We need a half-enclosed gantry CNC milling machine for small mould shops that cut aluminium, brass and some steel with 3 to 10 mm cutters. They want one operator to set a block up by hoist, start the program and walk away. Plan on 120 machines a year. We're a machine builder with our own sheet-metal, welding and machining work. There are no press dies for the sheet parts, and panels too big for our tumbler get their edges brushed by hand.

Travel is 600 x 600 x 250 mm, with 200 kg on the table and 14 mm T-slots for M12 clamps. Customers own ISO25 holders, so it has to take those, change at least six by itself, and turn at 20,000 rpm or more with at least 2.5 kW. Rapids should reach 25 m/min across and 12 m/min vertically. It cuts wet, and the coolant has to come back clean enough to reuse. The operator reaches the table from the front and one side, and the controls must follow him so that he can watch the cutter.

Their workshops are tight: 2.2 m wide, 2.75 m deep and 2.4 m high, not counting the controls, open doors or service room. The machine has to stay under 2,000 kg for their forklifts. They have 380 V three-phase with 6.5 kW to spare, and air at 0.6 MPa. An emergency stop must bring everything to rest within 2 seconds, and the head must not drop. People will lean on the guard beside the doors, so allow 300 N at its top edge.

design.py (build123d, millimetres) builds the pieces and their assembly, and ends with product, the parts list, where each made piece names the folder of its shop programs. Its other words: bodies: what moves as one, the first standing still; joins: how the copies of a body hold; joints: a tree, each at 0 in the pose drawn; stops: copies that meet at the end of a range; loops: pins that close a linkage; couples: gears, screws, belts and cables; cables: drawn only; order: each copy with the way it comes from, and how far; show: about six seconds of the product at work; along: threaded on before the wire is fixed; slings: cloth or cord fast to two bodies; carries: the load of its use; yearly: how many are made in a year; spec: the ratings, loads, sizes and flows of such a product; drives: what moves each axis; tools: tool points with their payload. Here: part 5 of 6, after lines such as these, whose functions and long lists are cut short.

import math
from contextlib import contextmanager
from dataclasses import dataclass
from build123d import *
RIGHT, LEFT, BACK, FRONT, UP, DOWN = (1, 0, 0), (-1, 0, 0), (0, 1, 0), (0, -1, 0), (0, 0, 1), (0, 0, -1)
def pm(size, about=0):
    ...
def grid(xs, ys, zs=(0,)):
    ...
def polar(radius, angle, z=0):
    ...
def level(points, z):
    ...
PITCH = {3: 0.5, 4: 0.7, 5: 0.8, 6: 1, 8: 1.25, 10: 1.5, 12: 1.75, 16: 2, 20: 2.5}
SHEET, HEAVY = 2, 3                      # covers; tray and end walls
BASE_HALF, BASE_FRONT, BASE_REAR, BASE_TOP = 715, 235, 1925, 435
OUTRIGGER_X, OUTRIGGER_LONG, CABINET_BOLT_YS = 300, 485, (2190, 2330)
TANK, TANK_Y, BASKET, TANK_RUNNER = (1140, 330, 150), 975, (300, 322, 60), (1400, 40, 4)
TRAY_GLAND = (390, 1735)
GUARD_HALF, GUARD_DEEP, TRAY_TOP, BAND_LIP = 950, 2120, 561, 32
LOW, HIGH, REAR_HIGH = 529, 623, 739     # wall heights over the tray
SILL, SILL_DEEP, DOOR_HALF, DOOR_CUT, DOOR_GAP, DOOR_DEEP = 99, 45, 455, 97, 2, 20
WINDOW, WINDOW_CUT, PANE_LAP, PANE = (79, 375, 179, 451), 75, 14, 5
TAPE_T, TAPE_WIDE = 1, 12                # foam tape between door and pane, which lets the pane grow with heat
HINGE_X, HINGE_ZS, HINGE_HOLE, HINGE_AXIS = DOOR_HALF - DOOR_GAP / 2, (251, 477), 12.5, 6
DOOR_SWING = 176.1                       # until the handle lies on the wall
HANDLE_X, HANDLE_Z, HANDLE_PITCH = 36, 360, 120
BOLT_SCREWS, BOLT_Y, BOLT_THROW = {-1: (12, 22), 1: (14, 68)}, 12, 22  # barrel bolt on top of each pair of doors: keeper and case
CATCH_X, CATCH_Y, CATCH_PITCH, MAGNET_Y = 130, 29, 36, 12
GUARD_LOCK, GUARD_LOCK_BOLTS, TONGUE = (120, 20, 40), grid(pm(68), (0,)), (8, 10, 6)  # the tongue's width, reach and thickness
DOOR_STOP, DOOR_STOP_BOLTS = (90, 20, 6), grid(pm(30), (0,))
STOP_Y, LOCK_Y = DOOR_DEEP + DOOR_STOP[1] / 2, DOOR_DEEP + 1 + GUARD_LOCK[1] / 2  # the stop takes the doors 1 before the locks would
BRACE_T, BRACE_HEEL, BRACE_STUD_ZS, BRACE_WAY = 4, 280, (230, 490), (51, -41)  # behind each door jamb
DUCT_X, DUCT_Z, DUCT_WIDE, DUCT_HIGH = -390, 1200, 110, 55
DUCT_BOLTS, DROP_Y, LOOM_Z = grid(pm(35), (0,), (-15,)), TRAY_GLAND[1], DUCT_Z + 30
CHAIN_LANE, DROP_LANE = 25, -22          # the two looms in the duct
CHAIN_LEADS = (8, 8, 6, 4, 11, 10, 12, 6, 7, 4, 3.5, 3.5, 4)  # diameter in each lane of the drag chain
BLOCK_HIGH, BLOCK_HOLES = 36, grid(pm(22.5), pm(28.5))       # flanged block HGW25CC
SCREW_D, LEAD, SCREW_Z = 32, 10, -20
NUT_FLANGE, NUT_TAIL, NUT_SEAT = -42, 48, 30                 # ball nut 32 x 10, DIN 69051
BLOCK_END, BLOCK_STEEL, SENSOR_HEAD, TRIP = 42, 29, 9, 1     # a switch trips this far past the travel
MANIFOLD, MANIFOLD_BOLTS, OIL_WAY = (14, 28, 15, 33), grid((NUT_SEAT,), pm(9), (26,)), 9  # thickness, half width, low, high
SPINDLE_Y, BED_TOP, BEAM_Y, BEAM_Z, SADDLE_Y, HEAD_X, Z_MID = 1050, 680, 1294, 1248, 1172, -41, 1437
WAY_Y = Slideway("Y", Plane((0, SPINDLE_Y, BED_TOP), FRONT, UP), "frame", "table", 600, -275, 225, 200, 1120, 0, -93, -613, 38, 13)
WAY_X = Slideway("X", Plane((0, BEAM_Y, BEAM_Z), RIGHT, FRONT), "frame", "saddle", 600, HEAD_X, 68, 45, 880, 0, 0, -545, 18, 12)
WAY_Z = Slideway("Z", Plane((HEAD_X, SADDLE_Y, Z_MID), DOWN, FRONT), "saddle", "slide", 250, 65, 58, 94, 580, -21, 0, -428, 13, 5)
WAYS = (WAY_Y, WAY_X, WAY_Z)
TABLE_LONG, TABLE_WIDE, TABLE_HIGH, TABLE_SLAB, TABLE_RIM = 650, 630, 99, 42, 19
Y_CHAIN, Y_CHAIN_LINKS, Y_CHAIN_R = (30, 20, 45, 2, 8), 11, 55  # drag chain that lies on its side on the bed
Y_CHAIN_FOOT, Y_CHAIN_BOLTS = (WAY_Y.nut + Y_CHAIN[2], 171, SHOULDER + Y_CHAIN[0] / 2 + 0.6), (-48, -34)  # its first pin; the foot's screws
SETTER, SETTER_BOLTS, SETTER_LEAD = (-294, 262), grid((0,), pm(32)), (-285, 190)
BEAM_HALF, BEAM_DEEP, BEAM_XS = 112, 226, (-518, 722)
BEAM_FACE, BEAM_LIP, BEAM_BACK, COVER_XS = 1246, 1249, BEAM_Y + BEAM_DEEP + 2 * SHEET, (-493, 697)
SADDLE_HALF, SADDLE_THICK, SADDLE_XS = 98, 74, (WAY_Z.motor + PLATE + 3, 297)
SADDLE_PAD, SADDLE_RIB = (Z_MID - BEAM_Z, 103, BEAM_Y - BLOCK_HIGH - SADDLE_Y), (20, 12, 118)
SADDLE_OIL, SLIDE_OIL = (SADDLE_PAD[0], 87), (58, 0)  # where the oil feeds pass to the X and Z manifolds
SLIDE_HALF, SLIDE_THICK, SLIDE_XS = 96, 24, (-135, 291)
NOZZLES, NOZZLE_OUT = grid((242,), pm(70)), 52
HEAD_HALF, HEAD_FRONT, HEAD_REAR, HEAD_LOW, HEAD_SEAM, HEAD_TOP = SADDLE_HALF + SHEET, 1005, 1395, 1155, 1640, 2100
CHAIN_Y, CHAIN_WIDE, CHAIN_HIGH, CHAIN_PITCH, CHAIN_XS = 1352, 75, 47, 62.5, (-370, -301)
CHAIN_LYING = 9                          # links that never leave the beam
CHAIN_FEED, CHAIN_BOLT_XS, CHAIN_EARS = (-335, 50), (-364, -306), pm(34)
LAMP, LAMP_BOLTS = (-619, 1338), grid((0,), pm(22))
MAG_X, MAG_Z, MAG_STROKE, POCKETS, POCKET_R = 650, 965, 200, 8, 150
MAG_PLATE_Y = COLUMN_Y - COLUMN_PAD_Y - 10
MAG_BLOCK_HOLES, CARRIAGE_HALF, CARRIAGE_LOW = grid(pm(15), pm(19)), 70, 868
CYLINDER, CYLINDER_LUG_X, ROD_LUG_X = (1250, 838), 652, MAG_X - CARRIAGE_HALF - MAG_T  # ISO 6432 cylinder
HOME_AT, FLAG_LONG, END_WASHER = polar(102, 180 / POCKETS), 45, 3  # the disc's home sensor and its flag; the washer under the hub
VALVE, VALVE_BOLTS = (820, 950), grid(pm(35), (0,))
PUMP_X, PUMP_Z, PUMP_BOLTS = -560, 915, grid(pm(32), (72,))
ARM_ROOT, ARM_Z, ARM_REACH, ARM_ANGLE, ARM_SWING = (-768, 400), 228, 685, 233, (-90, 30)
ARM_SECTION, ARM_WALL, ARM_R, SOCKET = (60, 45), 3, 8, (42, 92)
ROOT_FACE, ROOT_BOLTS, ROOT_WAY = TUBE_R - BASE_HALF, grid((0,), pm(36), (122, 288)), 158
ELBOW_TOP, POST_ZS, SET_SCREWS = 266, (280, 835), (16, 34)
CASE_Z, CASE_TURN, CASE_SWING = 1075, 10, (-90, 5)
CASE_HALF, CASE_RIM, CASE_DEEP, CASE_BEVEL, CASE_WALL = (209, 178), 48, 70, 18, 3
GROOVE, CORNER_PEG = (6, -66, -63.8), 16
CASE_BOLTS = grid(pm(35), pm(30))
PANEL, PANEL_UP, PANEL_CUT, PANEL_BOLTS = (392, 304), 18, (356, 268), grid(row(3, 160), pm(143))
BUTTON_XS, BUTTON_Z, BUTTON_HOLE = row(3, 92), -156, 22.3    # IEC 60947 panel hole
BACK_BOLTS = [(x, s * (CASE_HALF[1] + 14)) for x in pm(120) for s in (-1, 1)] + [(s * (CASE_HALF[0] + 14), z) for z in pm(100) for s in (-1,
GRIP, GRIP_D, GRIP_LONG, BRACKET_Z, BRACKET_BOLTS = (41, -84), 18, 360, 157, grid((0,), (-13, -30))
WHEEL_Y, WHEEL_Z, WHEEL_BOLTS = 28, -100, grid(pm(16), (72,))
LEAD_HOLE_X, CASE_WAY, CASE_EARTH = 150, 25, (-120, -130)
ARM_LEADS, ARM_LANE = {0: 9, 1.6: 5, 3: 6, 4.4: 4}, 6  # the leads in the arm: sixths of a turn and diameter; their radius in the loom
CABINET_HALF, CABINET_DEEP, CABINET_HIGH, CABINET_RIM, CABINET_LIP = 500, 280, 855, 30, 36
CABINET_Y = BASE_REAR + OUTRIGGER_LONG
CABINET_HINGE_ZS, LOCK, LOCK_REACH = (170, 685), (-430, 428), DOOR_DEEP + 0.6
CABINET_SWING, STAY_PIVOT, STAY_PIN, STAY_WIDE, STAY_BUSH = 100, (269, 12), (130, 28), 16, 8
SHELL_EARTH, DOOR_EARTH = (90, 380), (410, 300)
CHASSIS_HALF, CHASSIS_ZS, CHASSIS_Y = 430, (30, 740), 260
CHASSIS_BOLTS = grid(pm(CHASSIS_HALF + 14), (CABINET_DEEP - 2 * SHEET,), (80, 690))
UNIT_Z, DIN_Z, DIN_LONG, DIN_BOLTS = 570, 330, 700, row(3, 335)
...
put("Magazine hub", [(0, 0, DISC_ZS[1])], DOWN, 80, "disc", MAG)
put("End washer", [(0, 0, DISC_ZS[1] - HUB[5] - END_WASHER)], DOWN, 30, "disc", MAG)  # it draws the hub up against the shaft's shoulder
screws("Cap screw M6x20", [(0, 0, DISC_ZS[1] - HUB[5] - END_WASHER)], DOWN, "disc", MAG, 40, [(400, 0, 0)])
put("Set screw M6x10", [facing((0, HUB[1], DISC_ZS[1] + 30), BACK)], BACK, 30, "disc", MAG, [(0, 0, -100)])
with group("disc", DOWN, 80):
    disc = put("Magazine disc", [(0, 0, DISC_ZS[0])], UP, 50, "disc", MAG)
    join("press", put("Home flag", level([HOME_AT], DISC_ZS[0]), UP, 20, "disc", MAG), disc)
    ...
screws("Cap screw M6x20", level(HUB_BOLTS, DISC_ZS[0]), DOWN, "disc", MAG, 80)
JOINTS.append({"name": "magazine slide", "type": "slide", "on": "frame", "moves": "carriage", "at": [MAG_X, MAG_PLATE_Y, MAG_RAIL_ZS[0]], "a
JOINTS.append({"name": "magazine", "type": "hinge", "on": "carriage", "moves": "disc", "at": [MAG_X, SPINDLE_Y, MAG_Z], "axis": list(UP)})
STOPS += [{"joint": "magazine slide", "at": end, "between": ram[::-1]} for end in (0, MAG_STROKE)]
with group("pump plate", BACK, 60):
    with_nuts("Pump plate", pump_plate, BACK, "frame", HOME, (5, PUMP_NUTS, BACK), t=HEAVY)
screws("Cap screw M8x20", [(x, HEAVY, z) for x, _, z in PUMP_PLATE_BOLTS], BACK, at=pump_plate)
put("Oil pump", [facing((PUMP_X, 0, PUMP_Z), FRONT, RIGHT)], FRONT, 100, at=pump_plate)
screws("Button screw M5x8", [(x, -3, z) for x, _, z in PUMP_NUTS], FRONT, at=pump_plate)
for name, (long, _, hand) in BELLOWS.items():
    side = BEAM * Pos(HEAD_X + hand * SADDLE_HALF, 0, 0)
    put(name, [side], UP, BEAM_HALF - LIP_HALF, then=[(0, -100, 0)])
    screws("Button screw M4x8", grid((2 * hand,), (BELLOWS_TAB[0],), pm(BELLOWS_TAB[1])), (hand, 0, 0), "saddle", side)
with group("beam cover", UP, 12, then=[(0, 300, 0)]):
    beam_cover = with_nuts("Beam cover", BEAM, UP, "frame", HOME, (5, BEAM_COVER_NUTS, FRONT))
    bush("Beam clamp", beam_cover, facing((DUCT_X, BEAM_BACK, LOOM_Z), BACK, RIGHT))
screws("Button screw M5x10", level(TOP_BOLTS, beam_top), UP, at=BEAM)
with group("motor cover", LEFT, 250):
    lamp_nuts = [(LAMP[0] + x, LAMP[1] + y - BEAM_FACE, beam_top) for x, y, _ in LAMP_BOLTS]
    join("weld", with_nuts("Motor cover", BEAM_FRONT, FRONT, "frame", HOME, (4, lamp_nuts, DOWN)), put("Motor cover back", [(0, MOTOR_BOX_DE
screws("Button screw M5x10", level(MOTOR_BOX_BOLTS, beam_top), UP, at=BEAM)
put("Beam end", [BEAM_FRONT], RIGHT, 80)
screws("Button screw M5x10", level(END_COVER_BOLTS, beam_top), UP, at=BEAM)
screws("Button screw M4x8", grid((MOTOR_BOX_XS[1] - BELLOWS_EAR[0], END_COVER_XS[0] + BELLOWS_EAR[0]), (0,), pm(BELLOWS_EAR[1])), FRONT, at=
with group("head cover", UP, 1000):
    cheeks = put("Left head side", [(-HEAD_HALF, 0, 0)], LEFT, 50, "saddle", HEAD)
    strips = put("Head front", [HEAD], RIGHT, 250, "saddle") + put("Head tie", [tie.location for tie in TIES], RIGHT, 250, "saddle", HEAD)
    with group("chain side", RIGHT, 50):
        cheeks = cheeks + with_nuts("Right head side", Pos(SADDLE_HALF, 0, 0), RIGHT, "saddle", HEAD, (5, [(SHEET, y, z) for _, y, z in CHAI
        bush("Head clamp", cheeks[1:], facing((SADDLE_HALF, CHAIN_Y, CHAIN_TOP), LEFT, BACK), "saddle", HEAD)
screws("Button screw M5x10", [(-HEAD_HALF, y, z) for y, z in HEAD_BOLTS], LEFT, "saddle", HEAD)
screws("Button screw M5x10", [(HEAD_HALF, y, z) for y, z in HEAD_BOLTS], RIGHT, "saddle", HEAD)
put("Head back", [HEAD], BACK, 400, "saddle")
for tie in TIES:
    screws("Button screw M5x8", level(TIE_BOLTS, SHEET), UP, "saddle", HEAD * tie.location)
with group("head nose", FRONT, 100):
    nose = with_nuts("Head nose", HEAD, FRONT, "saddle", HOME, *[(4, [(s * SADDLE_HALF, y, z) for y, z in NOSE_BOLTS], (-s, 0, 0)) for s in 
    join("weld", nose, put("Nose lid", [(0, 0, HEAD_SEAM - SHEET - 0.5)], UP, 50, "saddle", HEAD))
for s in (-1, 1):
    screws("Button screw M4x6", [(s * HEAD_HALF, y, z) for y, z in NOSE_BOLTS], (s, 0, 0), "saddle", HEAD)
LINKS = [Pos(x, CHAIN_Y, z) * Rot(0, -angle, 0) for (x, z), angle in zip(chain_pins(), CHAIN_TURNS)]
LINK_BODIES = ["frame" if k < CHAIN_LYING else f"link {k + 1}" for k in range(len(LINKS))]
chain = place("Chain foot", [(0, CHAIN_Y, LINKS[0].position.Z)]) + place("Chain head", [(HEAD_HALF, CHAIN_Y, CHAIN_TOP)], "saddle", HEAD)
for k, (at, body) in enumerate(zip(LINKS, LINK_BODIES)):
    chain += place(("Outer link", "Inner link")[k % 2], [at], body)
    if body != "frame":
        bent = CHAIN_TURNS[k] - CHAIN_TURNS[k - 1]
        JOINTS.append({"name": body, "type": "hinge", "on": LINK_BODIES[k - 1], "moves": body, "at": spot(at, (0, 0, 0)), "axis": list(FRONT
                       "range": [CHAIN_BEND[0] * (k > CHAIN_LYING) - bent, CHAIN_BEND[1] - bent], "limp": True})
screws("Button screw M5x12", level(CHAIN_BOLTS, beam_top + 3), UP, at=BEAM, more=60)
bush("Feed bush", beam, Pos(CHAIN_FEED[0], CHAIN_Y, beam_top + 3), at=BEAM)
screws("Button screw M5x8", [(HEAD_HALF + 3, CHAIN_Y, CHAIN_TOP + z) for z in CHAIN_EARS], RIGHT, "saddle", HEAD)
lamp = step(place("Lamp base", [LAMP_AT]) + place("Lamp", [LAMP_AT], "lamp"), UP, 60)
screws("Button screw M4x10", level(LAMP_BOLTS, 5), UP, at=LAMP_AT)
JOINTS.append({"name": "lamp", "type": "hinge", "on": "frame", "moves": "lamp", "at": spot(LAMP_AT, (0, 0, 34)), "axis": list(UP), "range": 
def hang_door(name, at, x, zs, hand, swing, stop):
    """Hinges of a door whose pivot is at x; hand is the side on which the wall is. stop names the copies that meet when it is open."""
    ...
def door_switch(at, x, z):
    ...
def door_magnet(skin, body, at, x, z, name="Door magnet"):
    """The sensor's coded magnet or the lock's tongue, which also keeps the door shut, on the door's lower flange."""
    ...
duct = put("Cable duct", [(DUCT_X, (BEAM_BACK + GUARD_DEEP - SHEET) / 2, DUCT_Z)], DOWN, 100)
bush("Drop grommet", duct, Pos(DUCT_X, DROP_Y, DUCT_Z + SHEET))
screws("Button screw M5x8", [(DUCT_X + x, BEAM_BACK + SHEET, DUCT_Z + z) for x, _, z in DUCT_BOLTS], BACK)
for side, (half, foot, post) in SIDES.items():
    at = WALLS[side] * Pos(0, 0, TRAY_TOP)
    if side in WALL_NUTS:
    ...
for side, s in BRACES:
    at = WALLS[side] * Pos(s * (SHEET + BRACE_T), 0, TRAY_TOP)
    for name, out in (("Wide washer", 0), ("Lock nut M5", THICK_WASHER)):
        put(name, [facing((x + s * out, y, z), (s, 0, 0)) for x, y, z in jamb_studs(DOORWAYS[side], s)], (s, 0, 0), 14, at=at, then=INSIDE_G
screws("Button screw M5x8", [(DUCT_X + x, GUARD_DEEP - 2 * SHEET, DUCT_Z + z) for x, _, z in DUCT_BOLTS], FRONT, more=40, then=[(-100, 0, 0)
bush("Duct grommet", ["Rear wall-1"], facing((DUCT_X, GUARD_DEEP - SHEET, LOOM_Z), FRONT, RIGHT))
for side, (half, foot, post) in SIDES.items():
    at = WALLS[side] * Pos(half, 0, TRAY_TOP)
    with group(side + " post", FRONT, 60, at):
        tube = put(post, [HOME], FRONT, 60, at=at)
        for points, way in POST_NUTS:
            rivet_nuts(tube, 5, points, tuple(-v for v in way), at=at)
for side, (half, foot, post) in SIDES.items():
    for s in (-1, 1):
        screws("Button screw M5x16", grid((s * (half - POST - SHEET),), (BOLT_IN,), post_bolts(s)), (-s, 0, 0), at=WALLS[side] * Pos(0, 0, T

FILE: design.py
for side, mid in DOORWAYS.items():
    at, pair = WALLS[side] * Pos(mid, 0, TRAY_TOP), "side" if mid else side
    put("Door stop", [(0, STOP_Y, SILL)], UP, 20, at=at)
    screws("Button screw M4x10", [(x, STOP_Y, SILL + DOOR_STOP[2]) for x, _, _ in DOOR_STOP_BOLTS], UP, at=at)
    for hand, leaf in ((-1, "Left door"), (1, "Right door")):
        body = f"{pair} {leaf.lower()}"
        put("Guard lock", [(hand * CATCH_X, LOCK_Y, SILL)], UP, 50, at=at)
        screws("Button screw M4x8", [(hand * CATCH_X + x, LOCK_Y, SILL + 3) for x, _, _ in GUARD_LOCK_BOLTS], UP, at=at)
        with group(body, FRONT, 100, at):
            skin = with_nuts(leaf, HOME, FRONT, body, at, (5, door_nuts(hand), BACK))
            door_magnet(skin, body, at, hand * CATCH_X, SILL + DOOR_GAP, "Guard tongue")
            tape, pane = [put(name, [Plane((0, y + thick * (hand > 0), 0), (hand, 0, 0), (0, -hand, 0)).location], BACK, 50, body, at)
                          for name, y, thick in (("Glazing tape", SHEET, TAPE_T), ("Window", SHEET + TAPE_T, PANE))]
            join("glue", skin, tape)
            join("glue", tape, pane)
            handle = put("Door handle", [(hand * HANDLE_X, 0, HANDLE_Z)], FRONT, 50, body, at)
            screws("Button screw M6x12", grid((hand * HANDLE_X,), (SHEET,), pm(HANDLE_PITCH / 2, HANDLE_Z)), BACK, body, at)
            top = at * Pos(0, 0, LOW)
            bolt = step(place("Bolt keeper", [top], body) if hand < 0 else place("Bolt case", [top], body) + place("Door bolt", [top], pair + " bolt"), UP, 30)
            screws("Button screw M4x6", bolt_screws(hand, LOW - SHEET), DOWN, body, at)
        hang_door(body, at, hand * HINGE_X, HINGE_ZS, hand, DOOR_SWING, handle + [side.capitalize() + " wall-1"])
    JOINTS.append({"name": pair + " bolt", "type": "slide", "on": body, "moves": pair + " bolt", "at": spot(top, (30, BOLT_Y, 8.5)), "axis": turn(at, LEFT), "range": [0, BOLT_THROW], "holds_by": bolt})
    STOPS += [{"joint": pair + " bolt", "at": end, "between": bolt[::-1]} for end in (0, BOLT_THROW)]
next(j for j in JOINTS if j["name"] == "front left door")["after"] = {"arm": -40}  # the pendant is swung aside for the last few degrees

# ---- Cabinet
CABINET = Pos(0, CABINET_Y, BASE_TOP) * HALF_TURN
CHASSIS = CABINET * facing((0, CHASSIS_Y, 0), FRONT, RIGHT)


def control(name, contacts, at, thick, body):
    put(name, [HOME], UP, 40, body, at)
    put(contacts, [(0, 0, -thick)], DOWN, 28, body, at)


with group("cabinet", BACK, 400):
    shell = with_nuts("Cabinet shell", CABINET, UP, "frame", HOME, (5, JAMB_NUTS + SHELL_NUTS, BACK), (5, AIR_SET_NUTS, LEFT), (4, SIDE_NUTS, LEFT))
    with group("cabinet floor", DOWN, 50):
        lids = with_nuts("Cabinet floor", CABINET, DOWN, "frame", HOME, (4, catch_holes(CABINET_CATCH, CATCH_Y, CABINET_RIM), DOWN))
    with group("cabinet roof", UP, 80):
        roof = put("Cabinet roof", [CABINET * Pos(0, 0, CABINET_HIGH) * Rot(0, 180, 0)], UP, 50)
        studs(roof, "M6x20", [(*STAY_PIN, CABINET_HIGH - CABINET_RIM + SHEET)], DOWN, at=CABINET)
    join("weld", shell, lids + roof)
    bush("Cabinet clamp", shell, facing((-DUCT_X, CABINET_DEEP - SHEET, LOOM_Z - BASE_TOP), FRONT, RIGHT), at=CABINET)
    earth_stud(CABINET * facing((CABINET_HALF - SHEET, *SHELL_EARTH), LEFT, DOWN))
screws("Cap screw M8x20", grid(pm(OUTRIGGER_X), CABINET_BOLT_YS, (BASE_TOP + SHEET,)), UP, more=40)
with group("chassis", UP, 400, CHASSIS):
    plate = with_nuts("Chassis plate", CABINET, BACK, "frame", HOME, (5, CHASSIS_NUTS, BACK))
    for name, (_, xs) in UNITS.items():
        put(name, grid(xs, (UNIT_Z,)), UP, 200, at=CHASSIS)
        screws("Button screw M5x8", level(unit_bolts(name), 3), UP, at=CHASSIS)
    din = put("DIN rail", [(0, DIN_Z, 0)], UP, 30, at=CHASSIS)
    screws("Button screw M5x6", grid(DIN_BOLTS, (DIN_Z,), (1,)), UP, at=CHASSIS)
    for name, (_, xs) in MODULES.items():
        for x in xs:
            join("snap", put(name, [(x, DIN_Z, 0)], UP, 30, at=CHASSIS), din)
    earth_stud(CHASSIS * Pos(*EARTH_AT))
    board = CHASSIS * Pos(*BOARD_AT, 0)
    join("press", put("Standoff", level(BOARD_HOLES, -SHEET), DOWN, STANDOFF + 4, at=board), plate)
    put("IO board", [(0, 0, STANDOFF)], UP, 30, at=board)
    screws("Cap screw M3x6", level(BOARD_HOLES, STANDOFF + BOARD[2]), UP, at=board)
screws("Button screw M5x8", CHASSIS_BOLTS, FRONT, at=CABINET)
fan = CABINET * facing((SHEET - CABINET_HALF, *FAN), RIGHT, BACK)
put("Fan", [HOME], UP, 40, at=fan)
FILTERS = [CABINET * facing((s * CABINET_HALF, FAN[0], z), (s, 0, 0), (0, s, 0)) for s, z in VENTS]
put("Filter unit", [HOME], UP, 30, at=FILTERS[0])
screws("Button screw M4x40", level(FAN_BOLTS, FILTER[1]), UP, at=FILTERS[0])
lock_nuts(4, level(FAN_BOLTS, 25), UP, at=fan)
control("Isolator", "Isolator body", CABINET * facing((-CABINET_HALF, *ISOLATOR), LEFT, FRONT), SHEET, "frame")
air = CABINET * facing((CABINET_HALF, *AIR_SET), RIGHT, BACK)
put("Air set", [HOME], UP, 60, at=air)
screws("Button screw M5x8", level(AIR_SET_BOLTS, 3), UP, at=air)
put("Dump valve", [(*DUMP, 0)], UP, 60, at=air)
screws("Button screw M4x8", [(DUMP[0] + x, DUMP[1], 3) for x, _, _ in DUMP_BOLTS], UP, at=air)
bush("Hose bush", shell, Pos(0, AIR_HOLE_Z - AIR_SET[1]), at=air)
put("Mains gland", [facing(INLETS[0], DOWN)], DOWN, 40, at=CABINET)
put("Gland", [facing(p, DOWN) for p in INLETS[1:]], DOWN, 40, at=CABINET)
put("Mains nut", level(INLETS[:1], SHEET), UP, 50, at=CABINET)
put("Gland nut", level(INLETS[1:], SHEET), UP, 50, at=CABINET)
door_switch(CABINET, CABINET_CATCH, CABINET_RIM)
STAY_LOW = LEAF_ZS[1] - SHEET - HEAVY - 1
pin = put("Long stay bush", [(*STAY_PIN, STAY_LOW)], DOWN, 20, at=CABINET)
lock = CABINET * facing((LOCK[0], 0, LOCK[1]), FRONT, RIGHT)
with group("cabinet door", BACK, 60):
    skin = with_nuts("Cabinet door", CABINET, BACK, "cabinet door", HOME, (5, LEAF_NUTS, BACK))
    door_magnet(skin, "cabinet door", CABINET, CABINET_CATCH, LEAF_ZS[0])
    earth_stud(CABINET * facing((DOOR_EARTH[0], SHEET, DOOR_EARTH[1]), BACK, DOWN), "cabinet door")
    studs(skin, "M6x20", [(*STAY_PIVOT, LEAF_ZS[1])], DOWN, "cabinet door", CABINET)
    join("glue", put("Door gasket", [HOME], BACK, 20, "cabinet door", CABINET), skin)
    put("Short stay bush", [(*STAY_PIVOT, STAY_LOW)], DOWN, 20, "cabinet door", CABINET)
    barrel = step(place("Lock", [lock], "cabinet door") + place("Lock core", [lock], "lock"), UP, 40, lock)
    put("Thin nut", [(0, 0, -SHEET - 8)], DOWN, 30, "cabinet door", lock)
    put("Lock cam", [Pos(0, 0, -LOCK_REACH - 3) * ALONG_Y], DOWN, 20, "lock", lock)
    screws("Button screw M5x8", [(0, 0, -LOCK_REACH - 3)], DOWN, "lock", lock)
STAY = CABINET * Plane((*STAY_PIVOT, STAY_LOW + 0.3), stay_span(0), UP).location
stay = put("Door stay", [STAY], DOWN, 20, "stay")
hang_door("cabinet door", CABINET, CABINET_DOOR - 1, CABINET_HINGE_ZS, 1, CABINET_SWING, stay + pin)
for point, body in ((STAY_PIVOT, "cabinet door"), (STAY_PIN, "frame")):
    way_in = [(CHASSIS_HALF - point[0], 60 - point[1], VENTS[2][1] - STAY_LOW + 20), (0, FAN[0] - 60, 0), (150, 0, 0)]
    for name, z in (("Washer", 0), ("Lock nut M6", 1.6)):
        put(name, [facing((*point, STAY_LOW - z), DOWN)], DOWN, 20, body, CABINET, way_in)
for at in FILTERS[1:]:
    put("Filter unit", [HOME], UP, 30, at=at)
    screws("Button screw M4x8", level(FAN_BOLTS, FILTER[1]), UP, at=at)
JOINTS.append({"name": "stay", "type": "hinge", "on": "cabinet door", "moves": "stay", "at": spot(STAY, (0, 0, 0)), "axis": list(UP)})
JOINTS.append({"name": "lock", "type": "hinge", "on": "cabinet door", "moves": "lock", "at": spot(lock, (0, 0, 0)), "axis": list(FRONT), "range": [0, 90], "holds_by": barrel})

# ---- Pendant arm and case
ROOT = Pos(*ARM_ROOT, 0)
ARM = ROOT * Rot(0, 0, ARM_ANGLE)
ELBOW = ARM * Pos(ARM_REACH, 0, 0) * HALF_TURN
STAND = Pos(ELBOW.position) * Rot(0, 0, CASE_TURN)
CASE = STAND * Pos(0, 0, CASE_Z)
root = step(place("Wall joint", [ROOT]) + place("Arm root", [ARM], "arm"), LEFT, 100)
screws("Cap screw M8x20", [(ROOT_FACE - 10, ARM_ROOT[1] + y, z) for _, y, z in ROOT_BOLTS], LEFT)
put("Arm tube", [(SOCKET[0], 0, ARM_Z)], RIGHT, 100, "arm", ARM)
elbow = step(place("Arm elbow", [ELBOW], "arm") + place("Post foot", [STAND], "pendant"), RIGHT, 100, ARM)
for at in (ARM, ELBOW):
    put("Set screw M6x6", [facing((SOCKET[0] + long, -ARM_SECTION[1] / 2 - 6, ARM_Z), FRONT) for long in SET_SCREWS], FRONT, 8, "arm", at)
put("Post tube", [(0, 0, POST_ZS[0])], UP, 100, "pendant", STAND)
half_x, half_z = CASE_HALF
FACE = CASE * facing((0, GROOVE[2] - 0.1 - SHEET, 0), FRONT, RIGHT)
PANEL_AT = FACE * Pos(0, PANEL_UP, 0)


def corners(turns):
    places = [Rot(0, a, 0) * Pos(*((half_x, 0, half_z) if a % 180 == 0 else (half_z, 0, half_x))) for a in turns]
    return [put("Case corner", [at], (1 if at.position.X > 0 else -1, 0, 0), 40, "pendant", CASE)[0] for at in places]


with group("case", UP, 100):
    bottom = put("Bottom rim", [Rot(0, 180, 0) * Pos(0, 0, half_z)], DOWN, 50, "pendant", CASE)
    bush("Lead bush", bottom, facing((LEAD_HOLE_X, 0, -half_z - CASE_RIM), DOWN), "pendant", CASE)
    bush("Lead bush", bottom, Pos(LEAD_HOLE_X, 0, -half_z), "pendant", CASE)
    join("press", put("Case clamp", [(0, 0, -half_z)], UP, CASE_RIM + 2, "pendant", CASE), bottom)
    put("Case coupling", [STAND], DOWN, 50, "pendant")
    screws("Cap screw M6x12", level(CASE_BOLTS, CASE_LOW + CASE_WALL), UP, "pendant", STAND)
    low_corners = corners((90, 180))
    put("Left rim", [Rot(0, -90, 0) * Pos(0, 0, half_x)], UP, 400, "pendant", CASE)
    put("Right rim", [Rot(0, 90, 0) * Pos(0, 0, half_x)], UP, 400, "pendant", CASE)
    put("Case front", [FACE * Pos(0, 0, -SHEET)], UP, 400, "pendant")
    with group("case top", UP, 60):
        put("Top rim", [(0, 0, half_z)], UP, 50, "pendant", CASE)
        top_corners = corners((0, 270))
    for low, top, side in zip(low_corners, top_corners, ("Right rim-1", "Left rim-1")):  # the corners' pegs are bonded into the profiles
        join("glue", [low], ["Bottom rim-1", side])
        join("glue", [top], ["Top rim-1", side])
    step([n for name in ("Controller", "Screen", "Keypad", "Soft keys") for n in place(name, [PANEL_AT], "pendant")], UP, 100, FACE)
    screws("Button screw M4x8", level(PANEL_BOLTS, -SHEET), DOWN, "pendant", PANEL_AT)
    put("Stop ring", [(*PANEL_STOP, BEZEL)], UP, 20, "pendant", PANEL_AT)
    put("Stop button", [(*PANEL_STOP, BEZEL + 1)], UP, 40, "pendant", PANEL_AT)
    put("Legend ring", grid(BUTTON_XS, (BUTTON_Z,)), UP, 20, "pendant", FACE)
    for name, x in zip(("Stop button", "Key switch", "Push button"), BUTTON_XS):
        control(name, "Contact block", FACE * Pos(x, BUTTON_Z, 1), SHEET + 1, "pendant")
    put("Contact block", [(*PANEL_STOP, 0)], DOWN, 65, "pendant", PANEL_AT)
    for x, z in BACK_BOLTS:
        profile = ("Bottom", "Top")[z > 0] if abs(z) > half_z else ("Left", "Right")[x > 0]
        rivet_nuts([profile + " rim-1"], 4, [(x, CASE_DEEP, z)], BACK, "pendant", CASE)
    with group("case back", BACK, 50, CASE):
        put("Case back", [(0, CASE_DEEP, 0)], BACK, 50, "pendant", CASE)
        earth_stud(CASE * facing((CASE_EARTH[0], CASE_DEEP, CASE_EARTH[1]), FRONT, RIGHT), "pendant")
    screws("Button screw M4x12", [(x, CASE_DEEP + SHEET, z) for x, z in BACK_BOLTS], BACK, "pendant", CASE)
    for flip, profile in ((0, "Right rim-1"), (180, "Left rim-1")):
        side, bolts = CASE * Rot(0, flip, 0) * Pos(half_x + CASE_RIM, 0, 0), [(0, y, z) for z in pm(BRACKET_Z) for _, y, _ in BRACKET_BOLTS]
        rivet_nuts([profile], 4, bolts, RIGHT, "pendant", side)
        put("Grip bracket", grid((0,), (0,), pm(BRACKET_Z)), RIGHT, 50, "pendant", side)
        screws("Button screw M4x16", [(5, y, z) for _, y, z in bolts], RIGHT, "pendant", side)
        tube = put("Grip tube", [(*GRIP, 0)], UP, 400, "pendant", side)
        for way in (UP, DOWN):
            join("press", put("Tube plug", [facing((*GRIP, way[2] * GRIP_LONG / 2), way)], way, 20, "pendant", side), tube)
        put("Set screw M4x4", [facing((GRIP[0] + GRIP_D / 2 + 4, GRIP[1], z), RIGHT) for z in pm(BRACKET_Z)], RIGHT, 6, "pendant", side)
    WHEEL = CASE * facing((half_x + CASE_RIM, WHEEL_Y, WHEEL_Z), RIGHT, BACK)
    rivet_nuts(["Right rim-1"], 4, WHEEL_BOLTS, UP, "pendant", WHEEL)
    put("Handwheel", [HOME], UP, 60, "pendant", WHEEL)
    screws("Button screw M4x12", level(WHEEL_BOLTS, 3), UP, "pendant", WHEEL)
put("Set screw M6x6", [facing((-ARM_SECTION[0] / 2 - 6, 0, z + way * long), LEFT) for z, way in zip(POST_ZS, (1, -1)) for long in SET_SCREWS], LEFT, 8, "pendant", STAND)
for name, on, at, swing, pair in (("arm", "frame", ROOT, ARM_SWING, root), ("pendant", "arm", STAND, CASE_SWING, elbow)):
    JOINTS.append({"name": name, "type": "hinge", "on": on, "moves": name, "at": spot(at, (0, 0, ARM_Z)), "axis": list(UP), "range": list(swing), "holds_by": pair})
    STOPS += [{"joint": name, "at": end, "between": pair[::-1]} for end in swing]

# The clips and ties along the routes are left out
# 380 V, three phases and neutral, 20 A: mains lead 5 x 4 mm2, isolator and main breaker of four poles, filter, two contactors in series, terminal row.
#   inverter 9 A -> spindle 6.5 A, by 4 x 2.5 mm2 screened; its braking resistor.
#   220 V, one phase each: X, Y and Z drives, 21 A peak, fed by 3 x 2.5 mm2 -> their servos, by 4 x 1.5 mm2 screened.
#   220 V, 6 A: second control breaker -> magazine drive -> gear motor.
# 220 V, 6 A: control breaker -> power supply; two pump relays -> coolant pump and water cooler.
# 24 V, 10 A from the power supply (6.5 A are drawn, and 0.8 A more while the guard locks are released), through fuse terminals: controller, fan, lamp, safety relay, standstill monitor, contactor coils, IO board,
#   and the control side of the four drives, so that bus and encoders stay live through a stop.
# SAFE, 24 V, 1.4 A: the board's 24 V through an instant contact of the safety relay. It alone feeds K1 Z brake (two more cores in the Z motor's lead),
#   K2 oil pump, the valve block (Q3 to Q5), the coolant pump's relay (Q6) and the dump valve. The cooler's relay (Q7) stays on the plain 24 V.
#   board inputs: SAFE, six limit switches, tool setter, and the sensors of spindle, cylinder, disc home, oil pump, coolant tank, air set and cooler.
# A bus runs from the controller through the four drives to the inverter; a multi-core lead joins the controller to the board's header.
# 5 V from each drive: its motor's encoder; from the controller: the handwheel.
# Guard locks: the standstill monitor reads the spindle's voltage at the inverter's output. Once that has died away, it passes the 24 V that releases them,
#   through two more cores in the safety relay's lead to the doors.
# Stop: both stop buttons, the door contacts in the four guard locks (closed while the tongue is in, locked or not) and the cabinet's door sensor, in series on two channels -> safety relay; the key switch bridges the guard doors for handwheel setting.
#   At once, whatever the controller does: SAFE falls, so the Z brake closes, the air is vented and the coolant stops; the quick-stop inputs open,
#   so the drives brake their axes and the inverter brakes the spindle on its resistor, in 1.3 s. After 2 s: both contactors open.
# Earth: the mains lead's earth core -> the isolator's unswitched earth terminal -> terminal row -> studs on chassis plate, cabinet, cabinet door, base and pendant; each motor and pump by a core of its lead.
# Air, 0.6 MPa: shop line -> air set -> dump valve -> valve block -> tool release, purge and magazine cylinder.
# Coolant, 9 l/min: tank -> hose 12 x 9 -> nozzles -> tray -> spouts -> chip baskets -> tank. Water: cooler -> spindle -> cooler.
# Oil: pump -> three manifolds -> twelve blocks and three nuts.
CABLES, OWNER = [], {copy: body for body, names in BODIES.items() for copy in names}
POWER, SIGNAL, MAINS, AIR, HOSE, OIL, EARTH = "black rubber", "dark grey plastic", "black plastic", "#1f6fd0 plastic", "#c9d3d6 plastic", "#d8c9a0 plastic", "#8db32e plastic"


def on(body, points, shift=(0, 0, 0), at=HOME):
    return [(body, (at * Pos(p)).position + Vector(shift)) for p in points]


def via(*points, shift=(0, 0, 0)):
    return on("frame", points, shift)


def jack(name, point, way=UP, lead=35, copy=1):
    """A terminal of a copy, and the straight length of lead in front of it."""
    return on(OWNER[f"{name}-{copy}"], [point, Vector(point) + Vector(way) * lead], at=PLACES[name][copy - 1])


def cable(d, finish, start, middle, end):
    """A run from one terminal to another, bent round each corner at four diameters where there is room."""
    corners = start + middle + end[::-1]
    corners = [c for k, c in enumerate(corners) if not k or (c[1] - corners[k - 1][1]).length > 0.5]
    legs = [b - a for (_, a), (_, b) in zip(corners, corners[1:])]
    through = [(*corners[0], legs[0])]
    for k, ((body, corner), a, b) in enumerate(zip(corners[1:], legs, legs[1:])):
        room = min(a.length * (0.49 if k else 0.95), b.length * (0.49 if k < len(legs) - 2 else 0.95))
        reach = min(4 * d * math.tan(math.radians(min(a.get_angle(b), 170) / 2)), room)
        through += [(body, corner - a.normalized() * reach, a), (body, corner + b.normalized() * reach, b)] if reach > 0.3 else [(body, corner, a)]
    through.append((*corners[-1], legs[-1]))
    CABLES.append({"d": d, "finish": finish, "through": [[body, [round(v, 2) for v in p], [round(v, 4) for v in way.normalized()]] for body, p, way in through]})


def in_gland(n):
    return Vector(*polar(8.5, 60 * n, 10 * n - 25))


# ---- In the cabinet, leads come out to a plane behind the door
WIRING = 208
WIRING_Y, INLET_Y = spot(CHASSIS, (0, 0, WIRING))[1], CABINET_Y - INLETS[0][1]


def drive(name, plug, copy=1, x=0):
    (wide, high, deep), _ = UNITS[name]
    point = {"in": (-wide / 4, 22 - high / 2, deep), "out": (-wide / 4, -2, deep), "encoder": (wide / 4, -45, deep - 2), "control": (wide / 4, 8, deep - 2)}[plug]
    return jack(name, (point[0] + x, *point[1:]), UP, WIRING - point[2], copy)


def module(name, side, x=0, copy=1):
    (_, high, deep), _ = MODULES[name]
    return jack(name, (x, side * 0.38 * high, deep - 15), UP, WIRING - deep + 15, copy)


def io(name, x=0):
    at = (OUTPUTS[name] + x, TERMINAL_Y) if name in OUTPUTS else (INPUTS[name] + x, -TERMINAL_Y) if name in INPUTS else (HEADER_X, 0)
    return jack("IO board", (*at, BOARD[2]), UP, WIRING - STANDOFF - BOARD[2])


def wire(d, finish, a, b):
    cable(d, finish, a, via((a[-1][1].X, WIRING_Y, b[-1][1].Z)), b)


def to_duct(start, x, shift):
    at, lifted = start[-1][1], LOOM_Z + shift.Z
    return start + via((at.X, WIRING_Y, lifted)) + via((x, WIRING_Y - 60, LOOM_Z), shift=shift)


def to_floor(start, inlet, shift, z=300):
    at, x = start[-1][1], -INLETS[inlet][0]
    return start + via((at.X, WIRING_Y, BASE_TOP + 105)) + via((x, INLET_Y, BASE_TOP + 75), (x, INLET_Y, z), shift=shift)


switch = [jack("Isolator body", (0, y, -50), DOWN, 45) for y in pm(14)]
cable(13, MAINS, switch[0], via((-INLETS[0][0], INLET_Y + 8, 600), (-INLETS[0][0], INLET_Y, 500), (-INLETS[0][0], INLET_Y, 7)), via((-INLETS[0][0], INLET_Y + 140, 7)))
wire(4, EARTH, jack("Isolator body", (14, -14, -50), DOWN, 60), module("Terminal row", -1, 76))  # from the earth terminal beside the poles
wire(8, MAINS, switch[1], module("Main breaker", 1))
wire(8, MAINS, module("Main breaker", -1), drive("Mains filter", "in"))
wire(8, MAINS, drive("Mains filter", "out"), module("Contactor", 1))
wire(8, MAINS, drive("Mains filter", "out", x=9), module("Control breaker", 1))
wire(8, MAINS, module("Contactor", -1), module("Contactor", -1, copy=2))
wire(8, MAINS, module("Contactor", 1, copy=2), module("Terminal row", 1, -68))
wire(5, MAINS, module("Control breaker", -1), module("Power supply", -1))
wire(5, SIGNAL, module("Power supply", 1), module("Terminal row", 1, -51))
wire(8, MAINS, module("Terminal row", 1, -34), drive("Inverter", "in"))
wire(6, MAINS, drive("Inverter", "out", x=14), drive("Braking resistor", "out"))
wire(4, MAINS, drive("Inverter", "out", x=-14), module("Standstill monitor", 1))
wire(4, SIGNAL, module("Safety relay", -1, -12), module("Standstill monitor", -1))  # its supply, and the guard locks' release
wire(8, MAINS, module("Terminal row", 1, -17), module("Control breaker", -1, copy=2))
wire(5, MAINS, module("Control breaker", 1, copy=2), drive("Magazine drive", "in"))
for k in range(3):
    wire(8, MAINS, module("Terminal row", 1, 51 - 17 * k), drive("Servo drive", "in", k + 1))
bus = [("Servo drive", 1), ("Servo drive", 2), ("Servo drive", 3), ("Magazine drive", 1), ("Inverter", 1)]
for (a, first), (b, second) in zip(bus, bus[1:]):
    wire(5, SIGNAL, drive(a, "control", first, -4), drive(b, "control", second, 4))
for k, (name, copy) in enumerate(bus):
    wire(3, SIGNAL, module("Safety relay", 1, 4 + 4 * k), drive(name, "control", copy))  # quick stop and control supply
for k in (1, 2):
    wire(3, SIGNAL, module("Safety relay", 1, 6 * k - 24), module("Contactor", 1, 17, k))  # delayed contacts
    wire(3, SIGNAL, module("Safety relay", -1, 8 + 5 * k), io("stop contact", 5 * k - 7.5))  # instant contact
    wire(3, SIGNAL, module("Pump relay", -1, 4, k), io("pump relays", 8 * k - 12))
    wire(4, MAINS, module("Control breaker", -1, 18 * k - 27), module("Pump relay", 1, 0, k))
wire(4, SIGNAL, module("Terminal row", -1, -68), module("Safety relay", -1, 6))
wire(5, SIGNAL, module("Terminal row", -1, -51), io("supply"))
wire(4, SIGNAL, io("brake"), drive("Servo drive", "out", 3, 9))
for k in (0, 1):
    wire(2.5, SIGNAL, jack("Fan", (58, 8 * k, 25), lead=35 + 6 * k), module("Terminal row", 1, 68 + 6 * k))
BASE_LUG, SHELL_LUG, CHASSIS_LUG, DOOR_LUG, CASE_LUG = [jack("Earth lug", (20, 0, 1), UP, lead, copy) for copy, lead in enumerate((25, 30, WIRING - 1.7, 30, 25), 1)]
cable(4, EARTH, module("Terminal row", -1, 68), [], CHASSIS_LUG)
wire(4, EARTH, module("Terminal row", -1, 34), SHELL_LUG)
cable(4, EARTH, module("Terminal row", -1, 17), via((-440, WIRING_Y, 560)) + on("cabinet door", [(DOOR_EARTH[0], 32, 130)], at=CABINET), DOOR_LUG)
cable(3.5, SIGNAL, jack("Door switch", (0, 9, 7), BACK, 30), via((400, WIRING_Y, 620)), module("Safety relay", -1, -6))

# ---- Through the duct, the beam and the drag chain to the head
CHAIN_LANE_X, DROP_LANE_X, TRAY_XY = DUCT_X + CHAIN_LANE, DUCT_X + DROP_LANE, {s: (s * TRAY_GLAND[0], TRAY_GLAND[1]) for s in (-1, 1)}
UNDER_BEAM, BEHIND_BEAM, BEHIND_COLUMNS = BEAM_Z - BEAM_HALF - 55, BEAM_Z - BEAM_HALF + 10, BEAM_BACK + 50


def from_below(start, n):
    """Up through the tray to the duct's floor."""
    x, y = TRAY_XY[-1]
    shift = 0.8 * in_gland(min(2 * n, 4))
    return start + via((x, y, start[-1][1].Z - shift.Z), (x, y, 700), shift=shift) + via((CHAIN_LANE_X, DROP_Y, 1000), (CHAIN_LANE_X, DROP_Y, LOOM_Z), shift=lane(n))


def to_head(n):
    u, w, v = lane(n)
    pocket = via((CHAIN_LANE_X, BEAM_BACK - 45, LOOM_Z), shift=lane(n)) + via((CHAIN_FEED[0] + u, CHAIN_Y + 65, 1321 + 0.8 * v), (CHAIN_FEED[0] + u, CHAIN_Y + w, 1321 + 0.8 * v))
    links = [c for at, body in list(zip(LINKS, LINK_BODIES))[CHAIN_LYING - 1:] for c in on(body, [(CHAIN_PITCH / 2, w, v)], at=at)]
    return pocket + via((CHAIN_FEED[0] + u, CHAIN_Y + w, LINKS[0].position.Z + 4 + 0.7 * v)) + links + on("saddle", [(CHAIN_END - 30, CHAIN_Y + w, CHAIN_TOP - v), (HEAD_X + 28 + u, CHAIN_Y + w, CHAIN_TOP - v)])


def over_motor(n):
    bow = [(HEAD_X + 40, CHAIN_Y - 25, HEAD_TOP - 30), (HEAD_X + 40, SPINDLE_Y, HEAD_TOP - 30), (HEAD_X + 65, SPINDLE_Y + 10, 1970), (HEAD_X - 70, SPINDLE_Y + 10, 1880), (HEAD_X + 65, SPINDLE_Y + 10, 1790)]
    return to_head(n) + on("saddle", bow, lane(n)) + on("slide", [in_slide_clamp(n, 45), in_slide_clamp(n, -14 - 2 * CHAIN_LEADS[n])], at=LEAD_CLAMP)


def spindle_port(n, angle):
    return over_motor(n), jack("Spindle", (0, 0, 458) if angle is None else polar(32, angle, 454), lead=25)


def to_drop(start, n):
    return to_duct(start, DROP_LANE_X, lane(n)) + via((DROP_LANE_X, DROP_Y, LOOM_Z), (DROP_LANE_X, DROP_Y, BEHIND_BEAM), shift=lane(n))


def to_right(n, x=660):
    """Along the beam's back, and down behind the magazine."""
    return via((DROP_LANE_X, BEHIND_COLUMNS, BEHIND_BEAM), (x, BEHIND_COLUMNS, BEHIND_BEAM), (x, BEHIND_COLUMNS, UNDER_BEAM), shift=lane(n))


def to_carriage(n, x):
    """From the beam's back in a free span to the magazine carriage's right side, which stays clear of the column"""
    return to_right(n, MAG_X - MAG_STROKE / 2) + on("carriage", [(MAG_X + x, SPINDLE_Y + MAG_BACK, UNDER_BEAM + 10)])


def to_left(n, z=UNDER_BEAM):
    return via((-500, BEHIND_COLUMNS, UNDER_BEAM), (-560, 1400, z), shift=lane(n))


def servo(name, copy, plug, lead=45):
    long = BRAKE_LONG if name == "Brake servo" else SERVO_LONG
    return jack(name, {"out": (0, -76, 60 - long), "encoder": (0, -66, 18 - long)}[plug], FRONT, lead, copy)


def valve_port(x, side, lead):
    return jack("Valve block", (x, 30 * side, 25), (0, side, 0), lead)


def rise_to_chain(start, n):
    return start + via((CHAIN_LANE_X, DROP_Y, start[-1][1].Z - lane(n).Z), (CHAIN_LANE_X, DROP_Y, LOOM_Z), shift=lane(n))


cable(11, POWER, to_duct(drive("Inverter", "out"), CHAIN_LANE_X, lane(4)), *spindle_port(4, None))
for n, d, finish, plug in ((5, 10, POWER, "out"), (8, 7, SIGNAL, "encoder")):
    end = servo("Brake servo", 1, plug, 50)
    cable(d, finish, to_duct(drive("Servo drive", plug, 3), CHAIN_LANE_X, lane(n)), to_head(n) + on("saddle", [(HEAD_X, CHAIN_Y - 15, end[0][1].Z - 90)]), end)
cable(6, SIGNAL, to_duct(io("spindle"), CHAIN_LANE_X, lane(7)), over_motor(7), jack("Drawbar sensor", (0, 0, 20), lead=20))  # tool clamped, tool released
for n, angle in ((0, 0), (1, 180)):
    outlet = jack("Water cooler", (-300, 30 * n - 20, 120 + 20 * n), LEFT)
    cable(8, HOSE, from_below(outlet + via((-335, 1665, outlet[0][1].Z)), n), *spindle_port(n, angle))
tank_outlet = jack("Coolant tank", (-50, -35, TANK[2] + 30), BACK, 330)
tank_outlet += via(*[(-335, y, tank_outlet[0][1].Z) for y in (tank_outlet[1][1].Y, 1665)])
cable(12, HOSE, from_below(tank_outlet, 6), over_motor(6) + on("slide", [(HEAD_X + NOZZLES[0][1], SPINDLE_Y - 15, 1440)]), jack("Coolant valve", (-10, 0, NOZZLE_OUT), LEFT))
cable(8, HOSE, jack("Coolant valve", (0, -8.5, 6), FRONT, 20, 2), [], jack("Coolant valve", (0, 8.5, 6), BACK, 20))
for n, d, x, angle in ((2, 6, -18, 90), (12, 4, 0, 270)):  # tool release and purge air
    outlet = valve_port(x, 1, 90 + 2 * n) + via((700, MAG_PLATE_Y + 80, UNDER_BEAM), (700, BEHIND_COLUMNS + 50, UNDER_BEAM), (700, BEHIND_COLUMNS + 50, BEHIND_BEAM),
                                                (CHAIN_LANE_X + 80, BEHIND_COLUMNS + 50, BEHIND_BEAM), shift=lane(n))
    cable(d, AIR, rise_to_chain(outlet, n), *spindle_port(n, angle))
for n, copy, x in ((10, 5, 91), (11, 6, 95)):  # Z limits
    side = WAY_Z.at * Pos(0, x, 2)
    switch = jack("Limit switch", (0, 6 * (1 if copy == 6 else -1), 2.5), (0, 1 if copy == 6 else -1, 0), x - 86, copy)
    cable(3.5, SIGNAL, to_duct(io("Z limits", 7 * copy - 38.5), CHAIN_LANE_X, lane(n)), to_head(n) + on("saddle", [(SADDLE_XS[0] - 14, 0, -CHAIN_Y + SADDLE_Y), (SADDLE_XS[0] - 14, 0, 0)], at=side), switch)


# ---- Oil
def oil_feed(n, x):
    return rise_to_chain(jack("Oil pump", (x, 60, 60), BACK, 50) + via((PUMP_X + x, BEHIND_COLUMNS, PUMP_Z + 110)), n)


def manifold_inlet(copy):
    return jack("Oil manifold", (NUT_SEAT + MANIFOLD[0], 0, MANIFOLD_BOLTS[0][2]), RIGHT, 14, copy)

def to_table(w):
    """Along the bed and through the Y drag chain, w above its middle."""
    x, z = Y_CHAIN_FOOT[1], BED_TOP + Y_CHAIN_FOOT[2] + w
    links = [c for at, body in zip(Y_LINKS, Y_BODIES) for c in on(body, [(Y_CHAIN[2] / 2, w, 0)], at=at)]
    return via((x, 1690 + 2 * w, 560), (x, 1690 + 2 * w, z)) + on("frame", [(-10, w, 0)], at=Y_FOOT) + links + on("table", [(10, w, 0), (70 - 2 * w, w, 0)], at=Y_HEAD)


OVER_CHAIN = BLOCK_HIGH + 9  # the height at which lines cross the Y drag chain, under the table's ribs
to_manifold = on("table", [(-45, 58, OVER_CHAIN), (-45, 80, OVER_CHAIN), (75, 80, OVER_CHAIN), (75, 0, OVER_CHAIN), (75, 0, MANIFOLD_BOLTS[0][2])], at=PLACES["Oil manifold"][0])
cable(4, OIL, jack("Oil pump", (0, 60, 60), BACK, 40), via((PUMP_X, 1682, PUMP_Z + 100), (PUMP_X, 1682, 560)) + to_table(-4) + to_manifold, manifold_inlet(1))
down_saddle = [(SADDLE_XS[0] - 14, SADDLE_OIL[1], SADDLE_Y - CHAIN_Y), (SADDLE_XS[0] - 14, SADDLE_OIL[1], 8), (*SADDLE_OIL, 8), (*SADDLE_OIL, -SADDLE_PAD[2] - 10)]
cable(4, OIL, oil_feed(9, 18), to_head(9) + on("saddle", down_saddle, at=WAY_Z.at), manifold_inlet(2))
cable(4, OIL, oil_feed(3, 34), over_motor(3) + on("slide", [(x, 0, SLIDE_THICK + 9) for x in (-70, SLIDE_OIL[0])], at=SLIDE), manifold_inlet(3))
for way, at in zip(WAYS, PLACES["Oil manifold"]):
    cable(4, OIL, on(way.moves, [(NUT_SEAT + 7, 0, MANIFOLD[2])], at=at), [], on(way.moves, [(NUT_SEAT + 7, 0, SCREW_Z + 25)], at=at))
    for x, y, _ in way.blocks:
        s, port = math.copysign(1, y), NUT_SEAT + (10 if x > 0 else 4)
        toward = math.copysign(1, x) * (1 if way is WAY_X else -1)  # the X blocks stand close, and are fed at their outer ends
        nipple = x - way.nut + toward * BLOCK_END
        bend = nipple + 8 * toward
        rise = nipple - 8 * toward if way is WAY_X else bend  # the X lines rise early, and pass over the bearing housing at the end of travel
        across = [(bend, s * 38, OVER_CHAIN), (bend, y, OVER_CHAIN)] if way is WAY_Y else [(rise, s * 42, 29), (bend, s * 42, 29)]
        line = on(way.moves, [(port, s * MANIFOLD[1], 19.5), (port, s * 38, 19.5), (rise, s * 38, 19.5), *across, (bend, y, 29), (nipple, y, 29)], at=at)
        cable(4, OIL, line[:1], line[1:-1], line[-1:])

# ---- Out through the duct's floor to what stays on the gantry
for n, d, finish, plug, sag in ((0, 9, POWER, "out", 130), (1, 7, SIGNAL, "encoder", 100)):
    end = servo("Servo", 2, plug, sag)
    cable(d, finish, to_drop(drive("Servo drive", plug, 2), n), to_left(n, end[1][1].Z), end)
cable(4, POWER, to_drop(module("Terminal row", 1, 60), 2), to_left(2) + via((LAMP[0], 1400, UNDER_BEAM - 20), (LAMP[0], 1400, 1335)), jack("Lamp base", (0, 0, 0), DOWN, 27))
cable(5, SIGNAL, to_drop(io("oil pump"), 3), via((PUMP_X - 20, BEHIND_COLUMNS, UNDER_BEAM)), jack("Oil pump", (-20, 60, 60), BACK, UNDER_BEAM - PUMP_Z - 60))
cable(4, SIGNAL, to_drop(io("setter and oil level", 3.5), 8), via((PUMP_X - 36, BEHIND_COLUMNS, UNDER_BEAM)), jack("Oil pump", (-36, 60, 60), BACK, UNDER_BEAM - PUMP_Z - 60))
for n, copy, z in ((9, 3, 100), (10, 4, 104)):  # X limits
    switch = jack("Limit switch", (0, 6 * (1 if copy == 4 else -1), 2.5), (0, 1 if copy == 4 else -1, 0), z - 96, copy)
    cable(3.5, SIGNAL, to_drop(io("X limits", 7 * copy - 24.5), n), to_left(n) + via((-535, 1300 + z, UNDER_BEAM), (-535, 1300 + z, BEAM_Z + z), (-535, BEAM_Y - 2.5, BEAM_Z + z)), switch)
for n, d, finish, start, x in ((4, 7, "#e8542a rubber", drive("Magazine drive", "out"), -15), (5, 6, SIGNAL, drive("Magazine drive", "encoder"), 15), (12, 3, EARTH, module("Terminal row", 1, 8), 0)):
    cable(d, finish, to_drop(start, n), to_carriage(n, CARRIAGE_HALF + x), jack("Gear motor", (x, 45, 45), BACK, 70))
cable(4, SIGNAL, to_drop(io("disc and coolant level", -3.5), 13), to_carriage(13, HOME_AT[0]), jack("Home sensor", (0, 0, 16), lead=30))
cable(6, SIGNAL, to_drop(io("valves"), 6), to_right(6) + via((VALVE[0] + 50, 1400, UNDER_BEAM - 45), (VALVE[0] + 70, 1240, 1020)), jack("Valve block", (27, 15, 25), RIGHT, 45))
rod_switch = jack("Air cylinder", (13.5, 0, 225), RIGHT, 60)
cable(4, SIGNAL, to_drop(io("cylinder"), 11), to_right(11) + via((rod_switch[1][1].X, 1340, UNDER_BEAM - 70), (rod_switch[1][1].X, 1340, CYLINDER[1])), rod_switch)
cable(8, AIR, jack("Air set", (20, 30, 48), BACK, 20), [], jack("Dump valve", (0, -25, 48), FRONT, 20))
air_in = jack("Dump valve", (0, 25, 48), BACK, AIR_HOLE_Z - AIR_SET[1] - DUMP[1] - 25)
air_in += via((-10 - CABINET_HALF, INLET_Y, BASE_TOP + AIR_HOLE_Z), (40 - CABINET_HALF, INLET_Y, BASE_TOP + AIR_HOLE_Z), (40 - CABINET_HALF, WIRING_Y, BASE_TOP + AIR_HOLE_Z + 50))
cable(8, AIR, to_drop(air_in, 7), to_right(7) + via((VALVE[0], 1330, UNDER_BEAM + 10)), valve_port(18, 1, 115))
cable(10, AIR, jack("Air set", (42, 10, 40), RIGHT, 45), via((-40 - CABINET_HALF, INLET_Y - 87, 5)), via((-40 - CABINET_HALF, INLET_Y + 140, 5)))  # from the shop's line
for x, z in ((-15, 11), (15, 250)):
    cable(6, AIR, valve_port(x, -1, 25), via((VALVE[0] + x, 1205, 870), (VALVE[0] + x, 1205, 780)), jack("Air cylinder", (0, -28, z), FRONT, 35))


# ---- Under the tray, and up through it to the Y axis and the doors
def to_tray(start, n):
    x, y = TRAY_XY[1]
    return to_floor(start, 1, in_gland(n)) + via((x, INLET_Y - 300, 300), (x, y, 300), (x, y, 560), shift=in_gland(n))


for n, d, finish, plug in ((0, 9, POWER, "out"), (3, 7, SIGNAL, "encoder")):
    cable(d, finish, to_tray(drive("Servo drive", plug), n), [], servo("Servo", 1, plug, 150))
for n, copy, x in ((1, 1, 256), (2, 2, 260)):  # Y limits
    switch = jack("Limit switch", (0, 6 * (1 if copy == 2 else -1), 2.5), (0, 1 if copy == 2 else -1, 0), x - 253, copy)
    cable(3.5, SIGNAL, to_tray(io("Y limits", 7 * copy - 10.5), n), via((x, 1670, 600), (x, 1670, BED_TOP + 2.5)), switch)
setter_lead = to_table(4) + on("table", [(x, y, OVER_CHAIN + 6 - BLOCK_HIGH) for x, y in ((WAY_Y.nut - 35, 58), (SETTER_LEAD[0], 90), SETTER_LEAD)], at=TABLE)
cable(5, SIGNAL, to_tray(io("setter and oil level", -3.5), 4), setter_lead, on("table", [(SETTER[0], SETTER[1] - 20, TABLE_HIGH + 25), (*SETTER_LEAD, TABLE_HIGH + 25)], at=TABLE))
sensors = [[jack("Guard lock", (x, GUARD_LOCK[1] / 2, 25), BACK, BRACE_WAY[0] - LOCK_Y - GUARD_LOCK[1] / 2, copy) for x in pm(8)] for copy in (1, 2, 3, 4)]
LEAD_X, LEAD_Z = GUARD_HALF - BRACE_WAY[0], TRAY_TOP + BRACE_WAY[1]
under = lambda end: via((*tuple(end[-1][1])[:2], LEAD_Z))
for a, b in zip(sensors, sensors[1:]):
    corner = via((LEAD_X, BRACE_WAY[0], LEAD_Z)) if a is sensors[1] else []
    cable(5, SIGNAL, a[1], under(a[1]) + corner + under(b[0]), b[0])
cable(5, SIGNAL, to_tray(module("Safety relay", -1), 5), via((LEAD_X, TRAY_GLAND[1], LEAD_Z)) + under(sensors[3][1]), sensors[3][1])
to_shelf = lambda z: via((-342, 1990, z), (-342, 1560, z))
to_tank = lambda z: to_shelf(z) + via((-342, 1290, z))
cable(7, MAINS, to_floor(module("Pump relay", -1, -4), 2, in_gland(0)), to_tank(210), jack("Coolant tank", (20, -35, TANK[2] + 42), BACK, 300))
cable(4, SIGNAL, to_floor(io("disc and coolant level", 3.5), 2, Vector(), 200), to_tank(130), jack("Coolant tank", (50, -35, TANK[2] + 20), BACK, 320))
cable(8, MAINS, to_floor(module("Pump relay", -1, -4, 2), 2, in_gland(2), 250), to_shelf(190), jack("Water cooler", (-180, 85, 82), BACK, 60))
cable(4, SIGNAL, to_floor(io("air and water", 3.5), 2, in_gland(1), 220), to_shelf(170), jack("Water cooler", (-140, 85, 62), BACK, 60))
cable(4, SIGNAL, to_floor(io("air and water", -3.5), 2, in_gland(5), 280), via((-620, INLET_Y, 290), (-620, INLET_Y, 900)), jack("Air set", (0, 10, 60), UP, 60))
cable(4, SIGNAL, to_floor(io("dump valve"), 2, in_gland(3), 260), via((-630, INLET_Y - DUMP[0], 270), (-630, INLET_Y - DUMP[0], 1030)), jack("Dump valve", (0, 0, 60), UP, 60))
cable(4, EARTH, to_floor(module("Terminal row", -1, 51), 2, in_gland(4), 320), to_shelf(150), BASE_LUG)

# ---- Through the arm to the pendant
rear_plug = lambda x, z: jack("Controller", (x, z, -60), DOWN, 40)
contact = lambda copy, y: jack("Contact block", (0, y, -44), DOWN, 40, copy)
arm_runs = ((io("header"), rear_plug(0, -90)), (drive("Servo drive", "control", 1, 4), rear_plug(-30, -70)), (module("Safety relay", 1, -4), contact(1, -8)), (module("Terminal row", -1), CASE_LUG))
for (n, d), (start, end) in zip(ARM_LEADS.items(), arm_runs):
    x, y, _ = polar(ARM_LANE, 60 * n)
    base = to_floor(start, 3, in_gland(n)) + via((-598 + x, INLET_Y - 200, 280), (-598 + x, ARM_ROOT[1] + x, ROOT_WAY + y), (ARM_ROOT[0] + y, ARM_ROOT[1] + x, ROOT_WAY + y))
    arm = on("arm", [(y, -x, ARM_Z + y), (ARM_REACH - y, -x, ARM_Z + y)], at=ARM) + on("pendant", [(x, y, POST_ZS[0] + 100), (x, y, CASE_LOW + CASE_RIM + 35)], at=STAND)
    cable(d, EARTH if end is CASE_LUG else SIGNAL, base, arm, end)
cable(3, SIGNAL, contact(1, 8), [], contact(4, -8))  # the two stop buttons in series
for end in (contact(4, 8), contact(2, 0)):           # their return and the key switch's bridge go back in the safety relay's lead
    cable(3, SIGNAL, end, [], contact(1, -8))
for copy, x in ((2, 20), (3, 90)):
    for y in pm(8):
        cable(2.5, SIGNAL, contact(copy, y), [], rear_plug(x, y - 110))
coil = on("pendant", [(268, 28, -330), (272, 20, -560), (262, 10, -760), (205, 0, -872), (172, 0, -865)], at=CASE)
cable(16, POWER, jack("Handwheel", (0, -64.5, 15), FRONT, 60), coil[:-1], coil[-1:])
cable(5, POWER, coil[-1:], on("pendant", [(150, 0, -840), (152, 0, -600), (170, 0, -400), (LEAD_HOLE_X, 0, -260), (LEAD_HOLE_X, 0, -CASE_HALF[1] + 20)], at=CASE), rear_plug(LEAD_HOLE_X, -121))

# ======== Pieces
S235, DC01, IRON, STAINLESS, PROFILE = "mild steel S235", "steel DC01", "cast iron", "stainless steel 304", "aluminium 6063-T6"
PALE, BLACK, DARK, ARM_GREY = "#d9dad6 paint", "#12181e paint", "#3f454b paint", "#b4b3a8 paint"
MADE = {
    (S235, BLACK): ["Foot plate", "Base post", "Side rail", "Cross rail", "Prop", "Outrigger", "Bed pad", "Gantry pad", "Levelling lug", "Arm plate", "Shelf",
                    "Tank runner", "Floor wedge", "Tray floor", "Rear floor", "Drain spout", "End band", "Side band", "Front brace", "Near side brace", "Far side brace",
                    "Magazine plate", "Cylinder lug", "Rod lug", "Magazine carriage", "Carriage rib", "Pump plate"],
    (DC01, BLACK): ["Base panel", "Magazine hood", "Gear cover", "Gear cover face"],
    (DC01, PALE): ["Front wall", "Right wall", "Left wall", "Rear wall", "Left door", "Right door", "Cable duct", "End wall", "Beam cover", "Beam strip", "Beam end",
                   "Motor cover", "Motor cover back", "Left head side", "Right head side", "Head front", "Head back", "Head nose", "Nose lid",
                   "Cabinet shell", "Cabinet floor", "Cabinet roof", "Cabinet door", "Column cover"],
    (S235, PALE): ["Front post", "Rear post", "Head tie"],
    (IRON, DARK): ["Bed", "Column", "Beam"],
    (IRON, "#c4c7c9 paint"): ["Saddle", "Slide"],
    (IRON, "steel"): ["Table"],
    (IRON, "blackened steel"): ["Bearing housing", "End support", "Nut housing"],
    (S235, "blackened steel"): ["Motor plate", "Bearing cap"],
    (S235, "steel"): ["Nut spacer"],
    ("steel C45", "blackened steel"): ["Magazine hub"],
    (STAINLESS, "stainless steel"): ["Table cover", "Cover head", "Middle cover", "End cover", "Cover runner", "Case front", "Door stay", "Door stop"],
    ("galvanised steel DX51D", "zinc steel"): ["Chassis plate", "Lead bracket"],
    ("aluminium 6061-T6", "aluminium"): ["Spindle clamp", "Magazine disc"],
    (PROFILE, "#c3c3bd paint"): ["Top rim", "Bottom rim", "Left rim", "Right rim", "Grip bracket", "Grip tube"],
    (PROFILE, ARM_GREY): ["Arm tube", "Post tube"],
    ("aluminium 5052-H32", "#c3c3bd paint"): ["Case back"],
    ("ABS", "#3a3e42 plastic"): ["Case corner"],
    ("PC", "#4fb4e6 clear"): ["Window"],
    ("FR4", "green plastic"): ["IO board"],
}
STANDARDS = {"Cap screw": "ISO4762", "Button screw": "ISO7380", "Countersunk screw": "ISO10642", "Set screw": "ISO4026"}


def threads(points, way, d, long, male=False, pitch=None):
    return [{"male": male, "d": d, "pitch": pitch or PITCH[d], "from": list(p), "to": [a + long * b for a, b in zip(p, way)]} for p in points]


def unit(name, grams, finish="steel", material="steel", threads=()):
    return {"bought": name, "grams": grams, "finish": finish, "material": material, "threads": list(threads)}


BLACK_PLASTIC, GREY_PLASTIC = "black plastic", "light grey plastic"
BALL_SCREW = "ball screw 32 x 10, C5, with preloaded flange nut and machined ends"
SERVO = "AC servo motor 220 V 850 W, 5.4 N m, flange 130, with 17-bit absolute encoder"
BRAKE_SERVO = SERVO + " and 24 V holding brake"
